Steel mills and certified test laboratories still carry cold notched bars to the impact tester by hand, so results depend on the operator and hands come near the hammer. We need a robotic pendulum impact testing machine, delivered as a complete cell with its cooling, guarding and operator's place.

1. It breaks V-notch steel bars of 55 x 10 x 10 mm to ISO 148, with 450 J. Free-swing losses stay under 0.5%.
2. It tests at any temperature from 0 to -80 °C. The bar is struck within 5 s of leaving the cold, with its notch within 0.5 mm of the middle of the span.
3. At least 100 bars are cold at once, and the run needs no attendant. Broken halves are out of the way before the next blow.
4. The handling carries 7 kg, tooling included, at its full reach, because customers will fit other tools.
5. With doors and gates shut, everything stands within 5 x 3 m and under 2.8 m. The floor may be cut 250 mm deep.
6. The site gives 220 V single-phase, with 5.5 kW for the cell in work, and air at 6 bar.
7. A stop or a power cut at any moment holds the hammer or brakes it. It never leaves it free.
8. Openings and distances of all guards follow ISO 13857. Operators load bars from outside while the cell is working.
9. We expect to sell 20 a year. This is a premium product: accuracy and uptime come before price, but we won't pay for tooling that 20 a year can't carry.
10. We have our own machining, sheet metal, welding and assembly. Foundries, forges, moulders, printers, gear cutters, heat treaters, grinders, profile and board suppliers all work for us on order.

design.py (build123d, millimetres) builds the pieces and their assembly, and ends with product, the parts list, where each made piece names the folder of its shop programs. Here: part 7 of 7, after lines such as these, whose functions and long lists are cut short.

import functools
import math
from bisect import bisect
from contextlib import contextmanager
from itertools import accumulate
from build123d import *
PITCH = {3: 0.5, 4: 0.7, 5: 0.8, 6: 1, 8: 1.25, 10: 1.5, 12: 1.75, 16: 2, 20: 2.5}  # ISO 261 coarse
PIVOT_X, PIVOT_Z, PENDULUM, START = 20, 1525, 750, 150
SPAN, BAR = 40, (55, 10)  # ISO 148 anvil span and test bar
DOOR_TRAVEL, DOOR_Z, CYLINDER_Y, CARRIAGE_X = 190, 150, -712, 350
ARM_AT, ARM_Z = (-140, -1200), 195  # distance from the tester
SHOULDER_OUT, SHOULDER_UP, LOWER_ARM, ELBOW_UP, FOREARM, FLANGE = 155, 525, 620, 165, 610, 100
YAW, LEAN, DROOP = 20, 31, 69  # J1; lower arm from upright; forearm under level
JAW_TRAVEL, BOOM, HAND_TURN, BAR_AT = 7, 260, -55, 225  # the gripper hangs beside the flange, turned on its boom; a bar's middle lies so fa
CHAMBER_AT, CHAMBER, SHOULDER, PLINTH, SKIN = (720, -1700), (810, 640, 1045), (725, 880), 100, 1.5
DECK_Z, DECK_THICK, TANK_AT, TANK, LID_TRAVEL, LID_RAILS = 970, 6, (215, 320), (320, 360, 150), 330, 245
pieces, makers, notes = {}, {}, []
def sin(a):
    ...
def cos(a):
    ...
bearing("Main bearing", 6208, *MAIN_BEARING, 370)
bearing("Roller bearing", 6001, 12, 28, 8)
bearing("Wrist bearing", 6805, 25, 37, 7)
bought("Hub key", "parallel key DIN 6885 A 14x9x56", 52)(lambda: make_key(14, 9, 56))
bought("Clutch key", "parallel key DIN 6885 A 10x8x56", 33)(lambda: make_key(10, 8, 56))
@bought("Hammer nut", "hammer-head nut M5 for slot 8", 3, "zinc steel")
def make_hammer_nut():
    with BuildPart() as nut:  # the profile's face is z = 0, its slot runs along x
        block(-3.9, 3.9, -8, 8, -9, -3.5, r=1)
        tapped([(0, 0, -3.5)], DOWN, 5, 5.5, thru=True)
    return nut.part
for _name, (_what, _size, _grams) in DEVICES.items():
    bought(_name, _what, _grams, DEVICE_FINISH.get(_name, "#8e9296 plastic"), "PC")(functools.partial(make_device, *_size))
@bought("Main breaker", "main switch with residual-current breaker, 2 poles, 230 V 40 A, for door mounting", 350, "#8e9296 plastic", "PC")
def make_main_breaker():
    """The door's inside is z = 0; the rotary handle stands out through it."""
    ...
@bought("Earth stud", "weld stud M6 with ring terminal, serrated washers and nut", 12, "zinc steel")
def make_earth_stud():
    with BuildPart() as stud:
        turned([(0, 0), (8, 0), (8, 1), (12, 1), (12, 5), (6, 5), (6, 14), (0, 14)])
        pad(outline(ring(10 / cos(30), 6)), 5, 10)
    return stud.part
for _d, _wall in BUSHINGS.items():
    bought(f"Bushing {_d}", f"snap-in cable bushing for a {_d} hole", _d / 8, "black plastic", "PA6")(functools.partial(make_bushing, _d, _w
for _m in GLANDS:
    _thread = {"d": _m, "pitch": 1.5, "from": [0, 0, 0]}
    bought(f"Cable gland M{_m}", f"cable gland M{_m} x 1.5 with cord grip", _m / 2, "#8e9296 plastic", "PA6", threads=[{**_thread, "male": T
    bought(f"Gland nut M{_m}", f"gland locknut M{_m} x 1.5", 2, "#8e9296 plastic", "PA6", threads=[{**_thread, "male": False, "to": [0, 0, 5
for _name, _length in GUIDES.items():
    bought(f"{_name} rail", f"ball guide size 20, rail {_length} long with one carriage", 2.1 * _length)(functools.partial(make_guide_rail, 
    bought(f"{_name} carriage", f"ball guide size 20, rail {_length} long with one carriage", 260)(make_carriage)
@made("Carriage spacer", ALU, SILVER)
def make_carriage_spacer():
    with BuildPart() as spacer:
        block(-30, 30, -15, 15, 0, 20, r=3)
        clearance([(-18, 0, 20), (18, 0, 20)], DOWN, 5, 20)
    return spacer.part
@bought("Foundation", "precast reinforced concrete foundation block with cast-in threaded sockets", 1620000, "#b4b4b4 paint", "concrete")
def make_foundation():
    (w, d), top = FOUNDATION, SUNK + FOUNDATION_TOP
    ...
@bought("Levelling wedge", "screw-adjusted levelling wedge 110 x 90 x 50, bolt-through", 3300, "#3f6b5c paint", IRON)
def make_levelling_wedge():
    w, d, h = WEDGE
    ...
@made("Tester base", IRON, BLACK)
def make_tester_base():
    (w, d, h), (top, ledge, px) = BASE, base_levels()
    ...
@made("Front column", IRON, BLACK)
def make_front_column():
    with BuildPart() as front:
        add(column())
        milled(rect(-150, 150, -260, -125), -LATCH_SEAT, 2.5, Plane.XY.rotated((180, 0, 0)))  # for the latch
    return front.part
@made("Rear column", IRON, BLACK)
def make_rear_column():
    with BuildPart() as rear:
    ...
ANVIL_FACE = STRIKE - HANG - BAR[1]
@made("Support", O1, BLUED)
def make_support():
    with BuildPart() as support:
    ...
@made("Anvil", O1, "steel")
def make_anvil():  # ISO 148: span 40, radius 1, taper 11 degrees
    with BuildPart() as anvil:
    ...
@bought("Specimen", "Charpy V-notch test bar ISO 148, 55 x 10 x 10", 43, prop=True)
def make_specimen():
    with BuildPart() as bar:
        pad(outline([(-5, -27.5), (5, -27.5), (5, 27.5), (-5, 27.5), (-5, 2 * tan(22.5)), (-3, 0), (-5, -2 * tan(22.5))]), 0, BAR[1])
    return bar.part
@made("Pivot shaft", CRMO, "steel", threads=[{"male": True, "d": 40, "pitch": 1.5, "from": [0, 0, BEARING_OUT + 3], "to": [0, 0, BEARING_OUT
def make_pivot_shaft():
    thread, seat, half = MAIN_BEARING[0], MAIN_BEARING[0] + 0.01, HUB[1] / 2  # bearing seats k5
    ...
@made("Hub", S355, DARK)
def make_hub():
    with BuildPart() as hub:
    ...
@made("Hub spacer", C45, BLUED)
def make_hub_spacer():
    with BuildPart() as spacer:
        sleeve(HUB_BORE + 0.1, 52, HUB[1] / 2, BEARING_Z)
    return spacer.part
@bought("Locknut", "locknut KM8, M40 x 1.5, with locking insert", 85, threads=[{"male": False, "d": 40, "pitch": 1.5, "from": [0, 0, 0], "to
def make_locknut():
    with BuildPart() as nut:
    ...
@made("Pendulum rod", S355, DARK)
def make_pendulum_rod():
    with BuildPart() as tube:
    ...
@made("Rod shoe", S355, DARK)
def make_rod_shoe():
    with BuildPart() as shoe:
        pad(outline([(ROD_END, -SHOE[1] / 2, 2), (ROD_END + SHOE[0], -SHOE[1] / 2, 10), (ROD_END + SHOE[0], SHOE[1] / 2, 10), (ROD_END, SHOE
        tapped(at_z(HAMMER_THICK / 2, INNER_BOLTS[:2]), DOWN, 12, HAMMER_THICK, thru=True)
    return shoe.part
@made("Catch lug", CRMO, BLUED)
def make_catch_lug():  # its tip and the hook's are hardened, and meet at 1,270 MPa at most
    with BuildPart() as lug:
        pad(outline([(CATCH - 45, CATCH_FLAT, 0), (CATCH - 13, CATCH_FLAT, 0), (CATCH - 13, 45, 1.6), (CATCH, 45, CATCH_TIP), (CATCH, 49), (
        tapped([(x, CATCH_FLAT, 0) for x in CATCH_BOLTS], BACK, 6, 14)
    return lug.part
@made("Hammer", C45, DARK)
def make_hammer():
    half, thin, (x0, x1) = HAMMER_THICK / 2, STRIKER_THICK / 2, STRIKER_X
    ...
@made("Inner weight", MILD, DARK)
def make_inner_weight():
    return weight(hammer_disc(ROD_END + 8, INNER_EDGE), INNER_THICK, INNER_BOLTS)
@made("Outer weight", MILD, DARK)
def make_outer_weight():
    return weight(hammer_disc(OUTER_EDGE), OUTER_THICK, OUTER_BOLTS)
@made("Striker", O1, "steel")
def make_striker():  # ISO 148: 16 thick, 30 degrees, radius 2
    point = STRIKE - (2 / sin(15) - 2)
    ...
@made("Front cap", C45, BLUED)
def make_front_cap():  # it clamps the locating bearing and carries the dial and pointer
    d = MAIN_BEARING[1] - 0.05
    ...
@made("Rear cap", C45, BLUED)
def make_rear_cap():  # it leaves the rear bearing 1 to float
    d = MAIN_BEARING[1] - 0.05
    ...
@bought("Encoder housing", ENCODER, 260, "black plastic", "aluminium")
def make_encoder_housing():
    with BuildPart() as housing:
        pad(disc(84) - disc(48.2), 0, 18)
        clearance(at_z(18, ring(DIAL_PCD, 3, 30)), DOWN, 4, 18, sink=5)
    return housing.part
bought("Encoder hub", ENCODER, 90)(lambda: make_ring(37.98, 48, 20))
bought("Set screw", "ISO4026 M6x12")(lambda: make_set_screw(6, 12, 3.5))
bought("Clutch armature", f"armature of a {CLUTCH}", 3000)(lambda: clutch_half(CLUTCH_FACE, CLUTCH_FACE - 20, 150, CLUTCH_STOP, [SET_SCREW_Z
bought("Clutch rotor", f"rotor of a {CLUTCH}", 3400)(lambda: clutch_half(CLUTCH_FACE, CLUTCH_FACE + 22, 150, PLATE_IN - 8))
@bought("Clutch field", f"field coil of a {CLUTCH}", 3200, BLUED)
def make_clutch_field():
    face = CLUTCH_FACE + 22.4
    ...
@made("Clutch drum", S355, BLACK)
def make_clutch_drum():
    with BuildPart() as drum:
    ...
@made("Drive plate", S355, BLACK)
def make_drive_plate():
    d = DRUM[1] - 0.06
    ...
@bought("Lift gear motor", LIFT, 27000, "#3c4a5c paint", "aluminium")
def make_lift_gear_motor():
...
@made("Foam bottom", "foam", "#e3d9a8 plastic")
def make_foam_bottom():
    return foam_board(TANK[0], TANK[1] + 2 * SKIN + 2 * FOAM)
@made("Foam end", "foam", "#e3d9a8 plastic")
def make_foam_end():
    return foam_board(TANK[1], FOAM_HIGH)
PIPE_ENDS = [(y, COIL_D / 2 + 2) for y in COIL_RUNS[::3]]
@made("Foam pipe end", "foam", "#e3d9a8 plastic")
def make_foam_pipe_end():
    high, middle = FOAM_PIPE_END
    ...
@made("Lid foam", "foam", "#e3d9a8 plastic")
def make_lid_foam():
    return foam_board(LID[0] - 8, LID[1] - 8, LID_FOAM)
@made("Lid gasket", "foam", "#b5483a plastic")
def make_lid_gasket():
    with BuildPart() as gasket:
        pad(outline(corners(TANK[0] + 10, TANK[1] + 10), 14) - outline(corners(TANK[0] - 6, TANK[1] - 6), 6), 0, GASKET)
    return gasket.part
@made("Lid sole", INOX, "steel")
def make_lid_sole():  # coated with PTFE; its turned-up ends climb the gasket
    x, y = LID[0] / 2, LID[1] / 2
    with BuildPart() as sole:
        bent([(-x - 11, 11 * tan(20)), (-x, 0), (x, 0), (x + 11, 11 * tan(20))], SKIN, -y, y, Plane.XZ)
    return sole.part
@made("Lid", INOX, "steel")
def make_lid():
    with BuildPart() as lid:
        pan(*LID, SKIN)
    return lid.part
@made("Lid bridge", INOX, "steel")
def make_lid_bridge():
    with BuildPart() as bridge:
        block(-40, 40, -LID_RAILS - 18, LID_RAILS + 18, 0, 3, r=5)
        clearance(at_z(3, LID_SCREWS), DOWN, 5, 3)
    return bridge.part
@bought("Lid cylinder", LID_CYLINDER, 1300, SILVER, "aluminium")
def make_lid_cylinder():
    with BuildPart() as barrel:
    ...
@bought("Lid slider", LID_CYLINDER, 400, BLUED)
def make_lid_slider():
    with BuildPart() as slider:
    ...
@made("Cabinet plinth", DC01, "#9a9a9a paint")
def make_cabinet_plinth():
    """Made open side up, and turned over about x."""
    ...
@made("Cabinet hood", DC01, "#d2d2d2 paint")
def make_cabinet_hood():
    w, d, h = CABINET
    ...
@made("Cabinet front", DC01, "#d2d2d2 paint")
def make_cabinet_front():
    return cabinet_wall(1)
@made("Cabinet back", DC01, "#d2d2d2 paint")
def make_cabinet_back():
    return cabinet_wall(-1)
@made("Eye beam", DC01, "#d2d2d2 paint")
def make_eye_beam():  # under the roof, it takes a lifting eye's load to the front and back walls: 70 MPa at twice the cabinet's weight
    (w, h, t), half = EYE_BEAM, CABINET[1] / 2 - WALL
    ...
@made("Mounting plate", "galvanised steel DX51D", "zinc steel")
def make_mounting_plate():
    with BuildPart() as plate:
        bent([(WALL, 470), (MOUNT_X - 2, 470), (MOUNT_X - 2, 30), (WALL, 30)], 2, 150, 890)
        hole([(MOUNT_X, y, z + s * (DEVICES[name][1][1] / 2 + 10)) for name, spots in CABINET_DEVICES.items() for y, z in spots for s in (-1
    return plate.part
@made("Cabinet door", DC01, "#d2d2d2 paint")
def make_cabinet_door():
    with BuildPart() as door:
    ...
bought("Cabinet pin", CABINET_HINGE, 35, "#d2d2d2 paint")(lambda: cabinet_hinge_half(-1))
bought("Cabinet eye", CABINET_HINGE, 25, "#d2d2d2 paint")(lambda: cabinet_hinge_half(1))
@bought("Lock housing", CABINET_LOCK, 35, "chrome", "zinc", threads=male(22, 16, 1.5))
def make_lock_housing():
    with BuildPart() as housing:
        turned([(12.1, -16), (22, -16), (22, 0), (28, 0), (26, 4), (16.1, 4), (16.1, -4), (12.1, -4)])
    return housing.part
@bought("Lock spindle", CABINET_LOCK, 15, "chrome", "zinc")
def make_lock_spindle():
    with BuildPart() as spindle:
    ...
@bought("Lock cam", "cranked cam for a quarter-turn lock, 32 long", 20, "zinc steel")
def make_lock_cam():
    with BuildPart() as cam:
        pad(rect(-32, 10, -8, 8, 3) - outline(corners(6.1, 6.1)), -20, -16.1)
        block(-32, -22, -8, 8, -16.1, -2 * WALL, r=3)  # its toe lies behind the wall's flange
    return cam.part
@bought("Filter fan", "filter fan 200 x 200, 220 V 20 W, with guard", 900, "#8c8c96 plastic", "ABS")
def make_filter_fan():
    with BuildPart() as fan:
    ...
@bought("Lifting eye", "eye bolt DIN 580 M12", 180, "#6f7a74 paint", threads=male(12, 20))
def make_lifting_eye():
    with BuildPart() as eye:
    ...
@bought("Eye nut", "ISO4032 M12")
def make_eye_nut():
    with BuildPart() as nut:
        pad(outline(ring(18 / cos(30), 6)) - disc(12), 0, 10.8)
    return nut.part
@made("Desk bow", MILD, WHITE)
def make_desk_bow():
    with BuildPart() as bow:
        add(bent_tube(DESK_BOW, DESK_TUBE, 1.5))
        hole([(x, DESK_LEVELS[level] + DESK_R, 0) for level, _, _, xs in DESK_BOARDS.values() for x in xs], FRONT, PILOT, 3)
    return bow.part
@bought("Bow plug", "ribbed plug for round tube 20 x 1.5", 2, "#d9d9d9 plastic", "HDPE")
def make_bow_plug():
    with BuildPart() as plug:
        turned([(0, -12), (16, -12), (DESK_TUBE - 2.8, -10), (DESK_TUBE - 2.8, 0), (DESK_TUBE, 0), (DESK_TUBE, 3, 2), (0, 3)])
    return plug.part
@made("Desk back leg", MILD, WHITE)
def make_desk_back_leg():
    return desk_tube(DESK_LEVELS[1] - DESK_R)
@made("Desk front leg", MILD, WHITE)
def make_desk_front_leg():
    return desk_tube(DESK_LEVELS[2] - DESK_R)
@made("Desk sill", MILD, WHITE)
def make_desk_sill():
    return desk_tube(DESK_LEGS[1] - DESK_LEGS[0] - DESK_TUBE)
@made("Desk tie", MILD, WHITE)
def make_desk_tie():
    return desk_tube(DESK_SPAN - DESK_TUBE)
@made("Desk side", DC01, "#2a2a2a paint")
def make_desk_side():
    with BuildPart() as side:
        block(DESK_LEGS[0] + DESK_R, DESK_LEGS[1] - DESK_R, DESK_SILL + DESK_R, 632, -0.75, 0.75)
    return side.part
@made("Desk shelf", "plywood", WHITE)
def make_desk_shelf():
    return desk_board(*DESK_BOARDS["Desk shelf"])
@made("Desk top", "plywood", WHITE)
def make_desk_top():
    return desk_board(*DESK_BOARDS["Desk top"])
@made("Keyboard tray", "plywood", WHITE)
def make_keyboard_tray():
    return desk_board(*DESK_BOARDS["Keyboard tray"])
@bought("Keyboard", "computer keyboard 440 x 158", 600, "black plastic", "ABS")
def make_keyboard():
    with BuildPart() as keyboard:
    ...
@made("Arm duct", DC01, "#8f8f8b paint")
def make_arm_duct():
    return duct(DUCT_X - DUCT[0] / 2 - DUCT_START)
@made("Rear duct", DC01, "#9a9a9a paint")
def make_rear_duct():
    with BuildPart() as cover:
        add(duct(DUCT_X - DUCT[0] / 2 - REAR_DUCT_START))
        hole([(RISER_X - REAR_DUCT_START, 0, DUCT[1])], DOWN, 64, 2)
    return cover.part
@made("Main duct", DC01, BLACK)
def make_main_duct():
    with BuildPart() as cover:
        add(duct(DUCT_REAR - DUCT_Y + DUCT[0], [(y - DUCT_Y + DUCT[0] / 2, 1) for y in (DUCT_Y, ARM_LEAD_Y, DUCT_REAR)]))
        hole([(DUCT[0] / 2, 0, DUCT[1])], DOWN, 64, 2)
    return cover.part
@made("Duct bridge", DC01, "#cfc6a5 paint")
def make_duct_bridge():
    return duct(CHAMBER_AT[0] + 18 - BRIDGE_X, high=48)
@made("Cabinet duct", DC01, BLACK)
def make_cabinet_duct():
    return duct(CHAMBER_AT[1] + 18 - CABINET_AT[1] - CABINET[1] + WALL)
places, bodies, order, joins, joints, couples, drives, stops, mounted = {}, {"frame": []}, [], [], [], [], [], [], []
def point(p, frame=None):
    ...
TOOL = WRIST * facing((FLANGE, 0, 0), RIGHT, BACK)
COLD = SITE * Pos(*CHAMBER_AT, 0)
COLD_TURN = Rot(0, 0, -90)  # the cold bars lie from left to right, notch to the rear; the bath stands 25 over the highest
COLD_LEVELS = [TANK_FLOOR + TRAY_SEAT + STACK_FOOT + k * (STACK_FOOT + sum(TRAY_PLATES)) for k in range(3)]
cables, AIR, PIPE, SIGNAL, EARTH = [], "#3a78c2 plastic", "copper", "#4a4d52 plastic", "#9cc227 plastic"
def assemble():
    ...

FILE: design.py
def copies(name):
    """Every copy of that piece, in its place."""
    shape = makers[name]()
    if "grams" in pieces[name]:
        taps = [{"male": False, "d": h["tap"], "pitch": PITCH[h["tap"]], "from": list(h["at"]), "to": list(h["at"] + h["way"] * h["thread"])} for h in shape.notes["holes"] if h["tap"]]
        if taps:
            pieces[name]["threads"] = pieces[name].get("threads", []) + taps
    return [Part(shape.wrapped.Moved(at.wrapped)) for at in places[name]]



AXES = [f"J{k}" for k in range(1, 7)]


def holding(x, y, z, turn):
    """The axes' values that bring a bar's middle to that place of the cell, level, with its notch turned so far from -x."""
    boom = turn + HAND_TURN
    dx, dy = x + BOOM * cos(boom) - ARM_AT[0], y + BOOM * sin(boom) - ARM_AT[1]
    out, up, upper = math.hypot(dx, dy) - SHOULDER_OUT, z + BAR_AT + FLANGE - ARM_Z - SHOULDER_UP, math.hypot(FOREARM, ELBOW_UP)
    span, yaw = math.hypot(out, up), math.degrees(math.atan2(dy, dx))
    lower = math.degrees(math.atan2(up, out) + math.acos((LOWER_ARM**2 + span**2 - upper**2) / (2 * LOWER_ARM * span)))
    fore = math.degrees(math.atan2(up - LOWER_ARM * sin(lower), out - LOWER_ARM * cos(lower)) - math.atan2(ELBOW_UP, FOREARM))
    return [round(v, 3) for v in (yaw - YAW, 90 - lower - LEAN, fore + DROOP + 90 - lower - LEAN, 0, -90 - fore - DROOP, yaw - boom)]


def at_tank(up):
    """Over a bar of the top tray."""
    slot = (Pos(*CHAMBER_AT) * Pos(*TANK_AT, COLD_LEVELS[2]) * COLD_TURN * Pos(*TRAY_SLOTS[4], TRAY_PLATES[0] + BAR[1] / 2)).position
    return holding(slot.X, slot.Y, slot.Z + up, -90)


def at_anvils(dx=0, dy=0, up=0):
    """Beside a bar that lies against both anvils; the camera has found its notch, which is laid on the middle of the span."""
    return holding(PIVOT_X + ANVIL_FACE + BAR[1] / 2 + dx, dy, PIVOT_Z - PENDULUM + up, 0)


RAISED, RISE = (0, -5, 70, 0, -130, 0), 110  # RISE: the swing that is left after a bar of 126 J
DRAINING = [a + b for a, b in zip(holding(430, -660, 1000, -45), (0, 0, 0, 30, 0, -20))]  # tipped on its way, to let the bath run off
WAY_IN = [(70, -330), (55, -160), (42, 0)]  # through the window, beside the supports


def go(seconds, pose=(), **more):
    return {"move": {**dict(zip(AXES, pose)), **{name.replace("_", " "): value for name, value in more.items()}}, "seconds": seconds}


SHOW = [go(0.5, RAISED, lid=LID_TRAVEL / 2, pointer=START / 2), go(0.5, at_tank(200), lid=LID_TRAVEL, pointer=START), go(0.2, at_tank(60)), go(0.2, at_tank(0)), go(0.2, upper_jaw=JAW_GRIP), go(0.1, at_tank(60)), go(0.2, at_tank(200)),
        go(0.5, DRAINING, lid=0), *(go(0.3, at_anvils(*spot, 2)) for spot in WAY_IN), go(0.2, at_anvils(0, 0, 2)), go(0.1, at_anvils()), go(0.1, upper_jaw=0), go(0.1, at_anvils(up=9)),
        *(go(0.2, at_anvils(*spot, 9)) for spot in WAY_IN[::-1]), go(0.3, loading_door=DOOR_TRAVEL), go(0.1, release=RELEASE),
        go(0.6, pendulum=START), go(0.5, pendulum=START + RISE, pointer=START - RISE), go(1.2, pendulum=0, collector=720), go(0.2, release=0)]


if __name__ == "__main__":
    latch = assemble()
    assembly = Compound(children=[
        *copies("Foundation"),  # Foundation
        *copies("Levelling wedge"),  # Levelling wedge
        *copies("Tester base"),  # Tester base
        *copies("Screw M20x140"),  # Screw M20x140
        *copies("Support"),  # Support
        *copies("Anvil"),  # Anvil
        *copies("Dowel 8x60"),  # Dowel 8x60
        *copies("Screw M10x65"),  # Screw M10x65
        *copies("Rear column"),  # Rear column
        *copies("Dowel 12x50"),  # Dowel 12x50
        *copies("Screw M16x55"),  # Screw M16x55
        *copies("Dowel 8x24"),  # Dowel 8x24
        *copies("Clutch drum"),  # Clutch drum
        *copies("Screw M10x70"),  # Screw M10x70
        *copies("Front column"),  # Front column
        *copies("Hub"),  # Hub
        *copies("Pendulum rod"),  # Pendulum rod
        *copies("Rod shoe"),  # Rod shoe
        *copies("Catch lug"),  # Catch lug
        *copies("Screw M6x50"),  # Screw M6x50
        *copies("Hammer"),  # Hammer
        *copies("Striker"),  # Striker
        *copies("Screw M6x70"),  # Screw M6x70
        *copies("Inner weight"),  # Inner weight
        *copies("Screw M12x30"),  # Screw M12x30
        *copies("Outer weight"),  # Outer weight
        *copies("Screw M12x20"),  # Screw M12x20
        *copies("Pivot shaft"),  # Pivot shaft
        *copies("Hub key"),  # Hub key
        *copies("Hub spacer"),  # Hub spacer
        *copies("Main bearing inner ring"),  # Main bearing inner ring
        *copies("Main bearing outer ring"),  # Main bearing outer ring
        *copies("Locknut"),  # Locknut
        *copies("Front cap"),  # Front cap
        *copies("Screw M8x20"),  # Screw M8x20
        *copies("Rear cap"),  # Rear cap
        *copies("Encoder housing"),  # Encoder housing
        *copies("Encoder hub"),  # Encoder hub
        *copies("Screw M4x18"),  # Screw M4x18
        *copies("Clutch key"),  # Clutch key
        *copies("Clutch armature"),  # Clutch armature
        *copies("Set screw"),  # Set screw
        *copies("Latch bridge"),  # Latch bridge
        *copies("Solenoid"),  # Solenoid
        *copies("Plunger"),  # Plunger
        *copies("Screw M6x55"),  # Screw M6x55
        *copies("Latch buffer"),  # Latch buffer
        *copies("Hook spring"),  # Hook spring
        *copies("Hook"),  # Hook
        *copies("Plunger pin"),  # Plunger pin
        *copies("Hook pin"),  # Hook pin
        *copies("Hook spacer"),  # Hook spacer
        *copies("Latch cheek"),  # Latch cheek
        *copies("Latch switch"),  # Latch switch
        *copies("Switch nut"),  # Switch nut
        *copies("Screw M10x60"),  # Screw M10x60
        *copies("Collector arm left"),  # Collector arm left
        *copies("Screw M8x16"),  # Screw M8x16
        *copies("Collector arm right"),  # Collector arm right
        *copies("Roller motor"),  # Roller motor
        *copies("Drive roller"),  # Drive roller
        *copies("Idler axle"),  # Idler axle
        *copies("Idler roller"),  # Idler roller
        *copies("Roller bearing inner ring"),  # Roller bearing inner ring
        *copies("Roller bearing outer ring"),  # Roller bearing outer ring
        *copies("Screw M6x12"),  # Screw M6x12
        *copies("Collector belt"),  # Collector belt
        *copies("Bin shell"),  # Bin shell
        *copies("Bin floor"),  # Bin floor
        *copies("Crossbar"),  # Crossbar
        *copies("Inner post"),  # Inner post
        *copies("Button screw M8x45"),  # Button screw M8x45
        *copies("Top rail"),  # Top rail
        *copies("Left rail"),  # Left rail
        *copies("Right rail"),  # Right rail
        *copies("Left strut"),  # Left strut
        *copies("Left sill"),  # Left sill
        *copies("Left panel"),  # Left panel
        *copies("Window rail"),  # Window rail
        *copies("Mullion"),  # Mullion
        *copies("Right strut"),  # Right strut
        *copies("Right sill"),  # Right sill
        *copies("Guard foot"),  # Guard foot
        *copies("Screw M8x25"),  # Screw M8x25
        *copies("Right panel"),  # Right panel
        *copies("Low panel"),  # Low panel
        *copies("Guard post"),  # Guard post
        *copies("Left guard post"),  # Left guard post
        *copies("Hammer nut"),  # Hammer nut
        *copies("Floor bracket"),  # Floor bracket
        *copies("Screw M5x16"),  # Screw M5x16
        *copies("Screw M8x18"),  # Screw M8x18
        *copies("Wing stile"),  # Wing stile
        *copies("Wing rail"),  # Wing rail
        *copies("Wing panel"),  # Wing panel
        *copies("Wing post"),  # Wing post
        *copies("Wing diagonal"),  # Wing diagonal
        *copies("Corner joint"),  # Corner joint
        *copies("Button screw M8x25"),  # Button screw M8x25
        *copies("Wing tie"),  # Wing tie
        *copies("Button screw M5x16"),  # Button screw M5x16
        *copies("Rear panel"),  # Rear panel
        *copies("Top rim"),  # Top rim
        *copies("Button screw M5x12"),  # Button screw M5x12
        *copies("Side rim"),  # Side rim
        *copies("Low rim"),  # Low rim
        *copies("Head plate"),  # Head plate
        *copies("Door panel"),  # Door panel
        *copies("Door bar"),  # Door bar
        *copies("Door stile"),  # Door stile
        *copies("Door switch"),  # Door switch
        *copies("Post leaf"),  # Post leaf
        *copies("Door leaf"),  # Door leaf
        *copies("Door handle"),  # Door handle
        *copies("Door rail"),  # Door rail
        *copies("Door carriage"),  # Door carriage
        *copies("Screw M5x20"),  # Screw M5x20
        *copies("Door cylinder"),  # Door cylinder
        *copies("Door piston"),  # Door piston
        *copies("Carriage spacer"),  # Carriage spacer
        *copies("Loading door"),  # Loading door
        *copies("Button screw M5x35"),  # Button screw M5x35
        *copies("Button screw M5x30"),  # Button screw M5x30
        *copies("Button screw M5x10"),  # Button screw M5x10
        *copies("Lift gear motor"),  # Lift gear motor
        *copies("Lift shaft"),  # Lift shaft
        *copies("Drive plate"),  # Drive plate
        *copies("Screw M10x35"),  # Screw M10x35
        *copies("Clutch field"),  # Clutch field
        *copies("Screw M6x20"),  # Screw M6x20
        *copies("Clutch rotor"),  # Clutch rotor
        *copies("Control pod"),  # Control pod
        *copies("Touch screen"),  # Touch screen
        *copies("Screw M4x8"),  # Screw M4x8
        *copies("Green button"),  # Green button
        *copies("Stop button"),  # Stop button
        *copies("Button nut"),  # Button nut
        *copies("Dial"),  # Dial
        *copies("Button screw M4x8"),  # Button screw M4x8
        *copies("Pointer"),  # Pointer
        *copies("Pointer washer"),  # Pointer washer
        *copies("Pointer collar"),  # Pointer collar
        *copies("Dial driver"),  # Dial driver
        *copies("Driver pin"),  # Driver pin
        *copies("Electric box"),  # Electric box
        *copies("Tester PLC"),  # Tester PLC
        *copies("Inverter"),  # Inverter
        *copies("Valve island"),  # Valve island
        *copies("Release relay"),  # Release relay
        *copies("Dump valve"),  # Dump valve
        *copies("Earth stud"),  # Earth stud
        *copies("Board pillar"),  # Board pillar
        *copies("Driver board"),  # Driver board
        *copies("Screw M3x6"),  # Screw M3x6
        *copies("Box cover"),  # Box cover
        *copies("Arm duct"),  # Arm duct
        *copies("Rear duct"),  # Rear duct
        *copies("Main duct"),  # Main duct
        *copies("Duct bridge"),  # Duct bridge
        *copies("Cabinet duct"),  # Cabinet duct
        *copies("Pedestal foot"),  # Pedestal foot
        *copies("Pedestal tube"),  # Pedestal tube
        *copies("Pedestal top"),  # Pedestal top
        *copies("Turntable"),  # Turntable
        *copies("Shoulder"),  # Shoulder
        *copies("Screw M12x50"),  # Screw M12x50
        *copies("Screw M16x20"),  # Screw M16x20
        *copies("Oil seal 40"),  # Oil seal 40
        *copies("Reducer 40 O-ring"),  # Reducer 40 O-ring
        *copies("Reducer 40 case"),  # Reducer 40 case
        *copies("Reducer 40 carrier"),  # Reducer 40 carrier
        *copies("Reducer 40 input gear"),  # Reducer 40 input gear
        *copies("Screw M8x40"),  # Screw M8x40
        *copies("Grease plug"),  # Grease plug
        *copies("Large motor stator"),  # Large motor stator
        *copies("Large motor rotor"),  # Large motor rotor
        *copies("Large motor brake"),  # Large motor brake
        *copies("Large motor encoder"),  # Large motor encoder
        *copies("Arm base"),  # Arm base
        *copies("Stop post"),  # Stop post
        *copies("Stop buffer"),  # Stop buffer
        *copies("Socket plate"),  # Socket plate
        *copies("Power socket"),  # Power socket
        *copies("Panel socket"),  # Panel socket
        *copies("Air bulkhead"),  # Air bulkhead
        *copies("Battery board"),  # Battery board
        *copies("Screw M16x45"),  # Screw M16x45
        *copies("Turret cover"),  # Turret cover
        *copies("Turret hatch"),  # Turret hatch
        *copies("Tapping screw 4.2x9.5"),  # Tapping screw 4.2x9.5
        *copies("Harness lid"),  # Harness lid
        *copies("Lower arm"),  # Lower arm
        *copies("Screw M12x40"),  # Screw M12x40
        *copies("Elbow"),  # Elbow
        *copies("Oil seal 30"),  # Oil seal 30
        *copies("Reducer 20 O-ring"),  # Reducer 20 O-ring
        *copies("Reducer 20 case"),  # Reducer 20 case
        *copies("Reducer 20 carrier"),  # Reducer 20 carrier
        *copies("Reducer 20 input gear"),  # Reducer 20 input gear
        *copies("Screw M6x30"),  # Screw M6x30
        *copies("Elbow motor stator"),  # Elbow motor stator
        *copies("Elbow motor rotor"),  # Elbow motor rotor
        *copies("Elbow motor brake"),  # Elbow motor brake
        *copies("Elbow motor encoder"),  # Elbow motor encoder
        *copies("Screw M6x18"),  # Screw M6x18
        *copies("Forearm"),  # Forearm
        *copies("Wave 25 circular spline"),  # Wave 25 circular spline
        *copies("Wave 25 flexspline"),  # Wave 25 flexspline
        *copies("Wave 25 generator"),  # Wave 25 generator
        *copies("Screw M4x22"),  # Screw M4x22
        *copies("Wrist"),  # Wrist
        *copies("Motor flange"),  # Motor flange
        *copies("Tool motor stator"),  # Tool motor stator
        *copies("Tool motor rotor"),  # Tool motor rotor
        *copies("Tool motor brake"),  # Tool motor brake
        *copies("Tool motor encoder"),  # Tool motor encoder
        *copies("Screw M4x12"),  # Screw M4x12
        *copies("Wave 17 circular spline"),  # Wave 17 circular spline
        *copies("Tool flange"),  # Tool flange
        *copies("Wave 17 generator"),  # Wave 17 generator
        *copies("Generator set screw"),  # Generator set screw
        *copies("Screw M4x30"),  # Screw M4x30
        *copies("Wave 20 circular spline"),  # Wave 20 circular spline
        *copies("Wave 20 flexspline"),  # Wave 20 flexspline
        *copies("Wave 20 generator"),  # Wave 20 generator
        *copies("Wrist bearing inner ring"),  # Wrist bearing inner ring
        *copies("Wrist bearing outer ring"),  # Wrist bearing outer ring
        *copies("Screw M4x16"),  # Screw M4x16
        *copies("Wrist motor stator"),  # Wrist motor stator
        *copies("Wrist motor rotor"),  # Wrist motor rotor
        *copies("Wrist motor brake"),  # Wrist motor brake
        *copies("Wrist motor encoder"),  # Wrist motor encoder
        *copies("Screw M5x14"),  # Screw M5x14
        *copies("Belt pulley"),  # Belt pulley
        *copies("Wrist belt"),  # Wrist belt
        *copies("Belt cover"),  # Belt cover
        *copies("Screw M4x10"),  # Screw M4x10
        *copies("Dowel 4x12"),  # Dowel 4x12
        *copies("Forearm cheek"),  # Forearm cheek
        *copies("Screw M5x25"),  # Screw M5x25
        *copies("Roll wheel"),  # Roll wheel
        *copies("Gearbox lid"),  # Gearbox lid
        *copies("Cable sleeve"),  # Cable sleeve
        *copies("Roll pinion"),  # Roll pinion
        *copies("User plate"),  # User plate
        *copies("User socket"),  # User socket
        *copies("Screw M3x8"),  # Screw M3x8
        *copies("Gripper valve"),  # Gripper valve
        *copies("Arm cover"),  # Arm cover
        *copies("Button screw M4x10"),  # Button screw M4x10
        *copies("Tool adapter"),  # Tool adapter
        *copies("Dowel 5x12"),  # Dowel 5x12
        *copies("Camera"),  # Camera
        *copies("Screw M3x12"),  # Screw M3x12
        *copies("Gripper body"),  # Gripper body
        *copies("Gripper pinion"),  # Gripper pinion
        *copies("Piston jaw"),  # Piston jaw
        *copies("Rack jaw"),  # Rack jaw
        *copies("Finger"),  # Finger
        *copies("Screw M3x14"),  # Screw M3x14
        *copies("Finger pad"),  # Finger pad
        *copies("Screw M5x18"),  # Screw M5x18
        *copies("Table rail"),  # Table rail
        *copies("Table leg"),  # Table leg
        *copies("Table gusset"),  # Table gusset
        *copies("Screw M5x12"),  # Screw M5x12
        *copies("Table side rail"),  # Table side rail
        *copies("Rail clip"),  # Rail clip
        *copies("Table top"),  # Table top
        *copies("Button screw M8x16"),  # Button screw M8x16
        *copies("Tray floor"),  # Tray floor
        *copies("Tray comb"),  # Tray comb
        *copies("Tray foot"),  # Tray foot
        *copies("Tray knob"),  # Tray knob
        *copies("Specimen"),  # Specimen
        *copies("Chamber plinth"),  # Chamber plinth
        *copies("Chamber floor"),  # Chamber floor
        *copies("Bushing 60"),  # Bushing 60
        *copies("Deck post"),  # Deck post
        *copies("Compressor"),  # Compressor
        *copies("Tapping screw 4.2x13"),  # Tapping screw 4.2x13
        *copies("Condenser"),  # Condenser
        *copies("Expansion vessel"),  # Expansion vessel
        *copies("Cascade exchanger"),  # Cascade exchanger
        *copies("Bath pump"),  # Bath pump
        *copies("Chamber starter"),  # Chamber starter
        *copies("Pressure switch"),  # Pressure switch
        *copies("Drain cock"),  # Drain cock
        *copies("Tank"),  # Tank
        *copies("Tank pipe end"),  # Tank pipe end
        *copies("Evaporator coil"),  # Evaporator coil
        *copies("Evaporator plate"),  # Evaporator plate
        *copies("Bath probe"),  # Bath probe
        *copies("Tube fitting"),  # Tube fitting
        *copies("Tank end"),  # Tank end
        *copies("Tray seat"),  # Tray seat
        *copies("Foam side"),  # Foam side
        *copies("Foam bottom"),  # Foam bottom
        *copies("Foam end"),  # Foam end
        *copies("Foam pipe end"),  # Foam pipe end
        *copies("Tank collar"),  # Tank collar
        *copies("Deck"),  # Deck
        *copies("Bushing 24"),  # Bushing 24
        *copies("Tapping screw 4.2x25"),  # Tapping screw 4.2x25
        *copies("Lid gasket"),  # Lid gasket
        *copies("Stack foot"),  # Stack foot
        *copies("Stack knob"),  # Stack knob
        *copies("Lid rail"),  # Lid rail
        *copies("Lid carriage"),  # Lid carriage
        *copies("Lid cylinder"),  # Lid cylinder
        *copies("Lid slider"),  # Lid slider
        *copies("Screw M5x10"),  # Screw M5x10
        *copies("Lid"),  # Lid
        *copies("Lid bridge"),  # Lid bridge
        *copies("Lid foam"),  # Lid foam
        *copies("Lid sole"),  # Lid sole
        *copies("Chamber hood"),  # Chamber hood
        *copies("Chamber side"),  # Chamber side
        *copies("Chamber front"),  # Chamber front
        *copies("Chamber back"),  # Chamber back
        *copies("Bushing 20"),  # Bushing 20
        *copies("Service panel"),  # Service panel
        *copies("Temperature controller"),  # Temperature controller
        *copies("Cabinet plinth"),  # Cabinet plinth
        *copies("Cabinet hood"),  # Cabinet hood
        *copies("Mounting plate"),  # Mounting plate
        *copies("Eye beam"),  # Eye beam
        *copies("Cabinet front"),  # Cabinet front
        *copies("Cabinet back"),  # Cabinet back
        *copies("Cabinet pin"),  # Cabinet pin
        *copies("Bushing 80"),  # Bushing 80
        *copies("Cable gland M20"),  # Cable gland M20
        *copies("Gland nut M20"),  # Gland nut M20
        *copies("Cable gland M12"),  # Cable gland M12
        *copies("Gland nut M12"),  # Gland nut M12
        *copies("Lifting eye"),  # Lifting eye
        *copies("Eye nut"),  # Eye nut
        *copies("Servo controller"),  # Servo controller
        *copies("Fuse block"),  # Fuse block
        *copies("Earth bar"),  # Earth bar
        *copies("Contactor"),  # Contactor
        *copies("Safety relay"),  # Safety relay
        *copies("Power supply"),  # Power supply
        *copies("Cabinet door"),  # Cabinet door
        *copies("Cabinet eye"),  # Cabinet eye
        *copies("Main breaker"),  # Main breaker
        *copies("Filter fan"),  # Filter fan
        *copies("Lock housing"),  # Lock housing
        *copies("Lock spindle"),  # Lock spindle
        *copies("Lock cam"),  # Lock cam
        *copies("Fence foot"),  # Fence foot
        *copies("Fence post"),  # Fence post
        *copies("Short fence rail"),  # Short fence rail
        *copies("Short mesh"),  # Short mesh
        *copies("Gate pin"),  # Gate pin
        *copies("Tube plug"),  # Tube plug
        *copies("Low curtain post"),  # Low curtain post
        *copies("Long fence rail"),  # Long fence rail
        *copies("Hatch mesh"),  # Hatch mesh
        *copies("Button post"),  # Button post
        *copies("High curtain post"),  # High curtain post
        *copies("Middle fence rail"),  # Middle fence rail
        *copies("Middle mesh"),  # Middle mesh
        *copies("Side foot"),  # Side foot
        *copies("Side fence rail"),  # Side fence rail
        *copies("Side mesh"),  # Side mesh
        *copies("Low mesh"),  # Low mesh
        *copies("Long mesh"),  # Long mesh
        *copies("Gate stop"),  # Gate stop
        *copies("Chamber fence rail"),  # Chamber fence rail
        *copies("Chamber mesh"),  # Chamber mesh
        *copies("Gate switch"),  # Gate switch
        *copies("Light curtain"),  # Light curtain
        *copies("Stop box"),  # Stop box
        *copies("Gate stile"),  # Gate stile
        *copies("Gate eye"),  # Gate eye
        *copies("Gate actuator"),  # Gate actuator
        *copies("Desk back leg"),  # Desk back leg
        *copies("Desk front leg"),  # Desk front leg
        *copies("Desk sill"),  # Desk sill
        *copies("Desk bow"),  # Desk bow
        *copies("Desk side"),  # Desk side
        *copies("Desk tie"),  # Desk tie
        *copies("Bow plug"),  # Bow plug
        *copies("Keyboard tray"),  # Keyboard tray
        *copies("Keyboard"),  # Keyboard
        *copies("Desk top"),  # Desk top
        *copies("Desk shelf"),  # Desk shelf
    ])

    mouths = [point((TANK[0] / 2 + 12, y, z), COLD * Pos(*TANK_AT, TANK_FLOOR)) for y, z in PIPE_ENDS]
    product = {
        "name": "Robotic low-temperature Charpy impact cell, 450 J",
        "yearly": 20,
        "pieces": pieces,
        "bodies": bodies,
        "joins": joins,
        "joints": joints,
        "stops": stops,
        "couples": couples,
        **latch,
        "drives": drives,
        "tools": [{"on": "Tool flange-1", "at": point((0, 0, 60), TOOL), "payload_kg": 7}],
        # Stop: four stop buttons, both door switches, the gate switch and three light curtains open the safety relay. It drops the two contactors in series and the STO inputs, so the servo
        #   axes and the lift stop and their brakes close; and the release relay, which takes the 24 V from the driver board, valve island and dump valve. Then the hook can't be pulled, the clutch
        #   shuts and holds or brakes the pendulum, the collector stands, and door, lid and gripper lose their air. The controller's safe zones keep the arm 100 inside the fence.
        # 220 V 16 A, switched, 20 A fuse: servo controller. J1 and J2 (8 A, 24 A peak) take the power socket's 40 A poles: one 14 cable to it (7 x 1.5, two brake pairs), a 9 cable each from it.
        #   J3 to J6 (4, 1.5, 1.5 and 0.9 A; 12 A peak at most, for a second) take its 10 A poles: a second 14 cable to it (13 x 0.75, four brake pairs), and from it two 9 cables of two motors each.
        #   Its 24 V brake outputs feed the six brakes. The signal cable (10, in the arm 8) brings six encoders, camera, gripper valve and reed switch; air has its own tube and bulkhead.
        # 220 V 4 A, switched, 6 A fuse: inverter in the tester's box, lift motor and its brake (7 cable).
        # 220 V 11 A, 16 A fuse: the chamber's starter (9 cable), whose contactors switch the two compressors, fan and pump when the temperature controller calls, the second stage
        #   three minutes after the first, each through its pressure cut-out; Pt100 to the controller. Cabinet fan 0.1 A.
        # 24 V 10 A, from the power supply (4 A fuse, with the fan). Always on: safety relay, light curtains, PLC, touch screen. Through the release relay's first circuit: valve island (loading door, lid),
        #   dump valve and driver board, whose three MOSFETs switch the clutch (2.5 A), latch solenoid (1.7 A) and collector (0.8 A). Its second circuit lies in both leads of the solenoid, and closes
        #   only on the controller's safe "arm clear" output and the shut loading door's switch. Encoder, latch switch, reed switches and green buttons go to the PLC's inputs;
        #   the pod's stop button, the door switches and the safe channels only pass its terminals.
        # 3.6 V cell of 2,600 mAh on the battery board: the encoders' turn counters, for 11,000 hours switched off. Air: 6 bar from the shop, through the dump valve.
        # Earth: from the earth bar on the welded mounting plate to studs on the door, the chamber's floor and shell, and the tester's box; the motors have theirs in their cables.
        "cables": cables,
        "order": order,
        "show": SHOW,
        "stands": False,
        "mounted": mounted,  # pedestal, table and fence are anchored to the floor and the foundation is sunk in it; chamber, cabinet, desk, ducts and bin only stand on it
        "spec": {"grams": 3350000, "volts": 220, "watts": 5500, "flows": [{"of": "refrigerant R508B", "bar": 20, "in": mouths[1], "out": mouths[0], "bore": COIL_D - 2.2}]},
    }
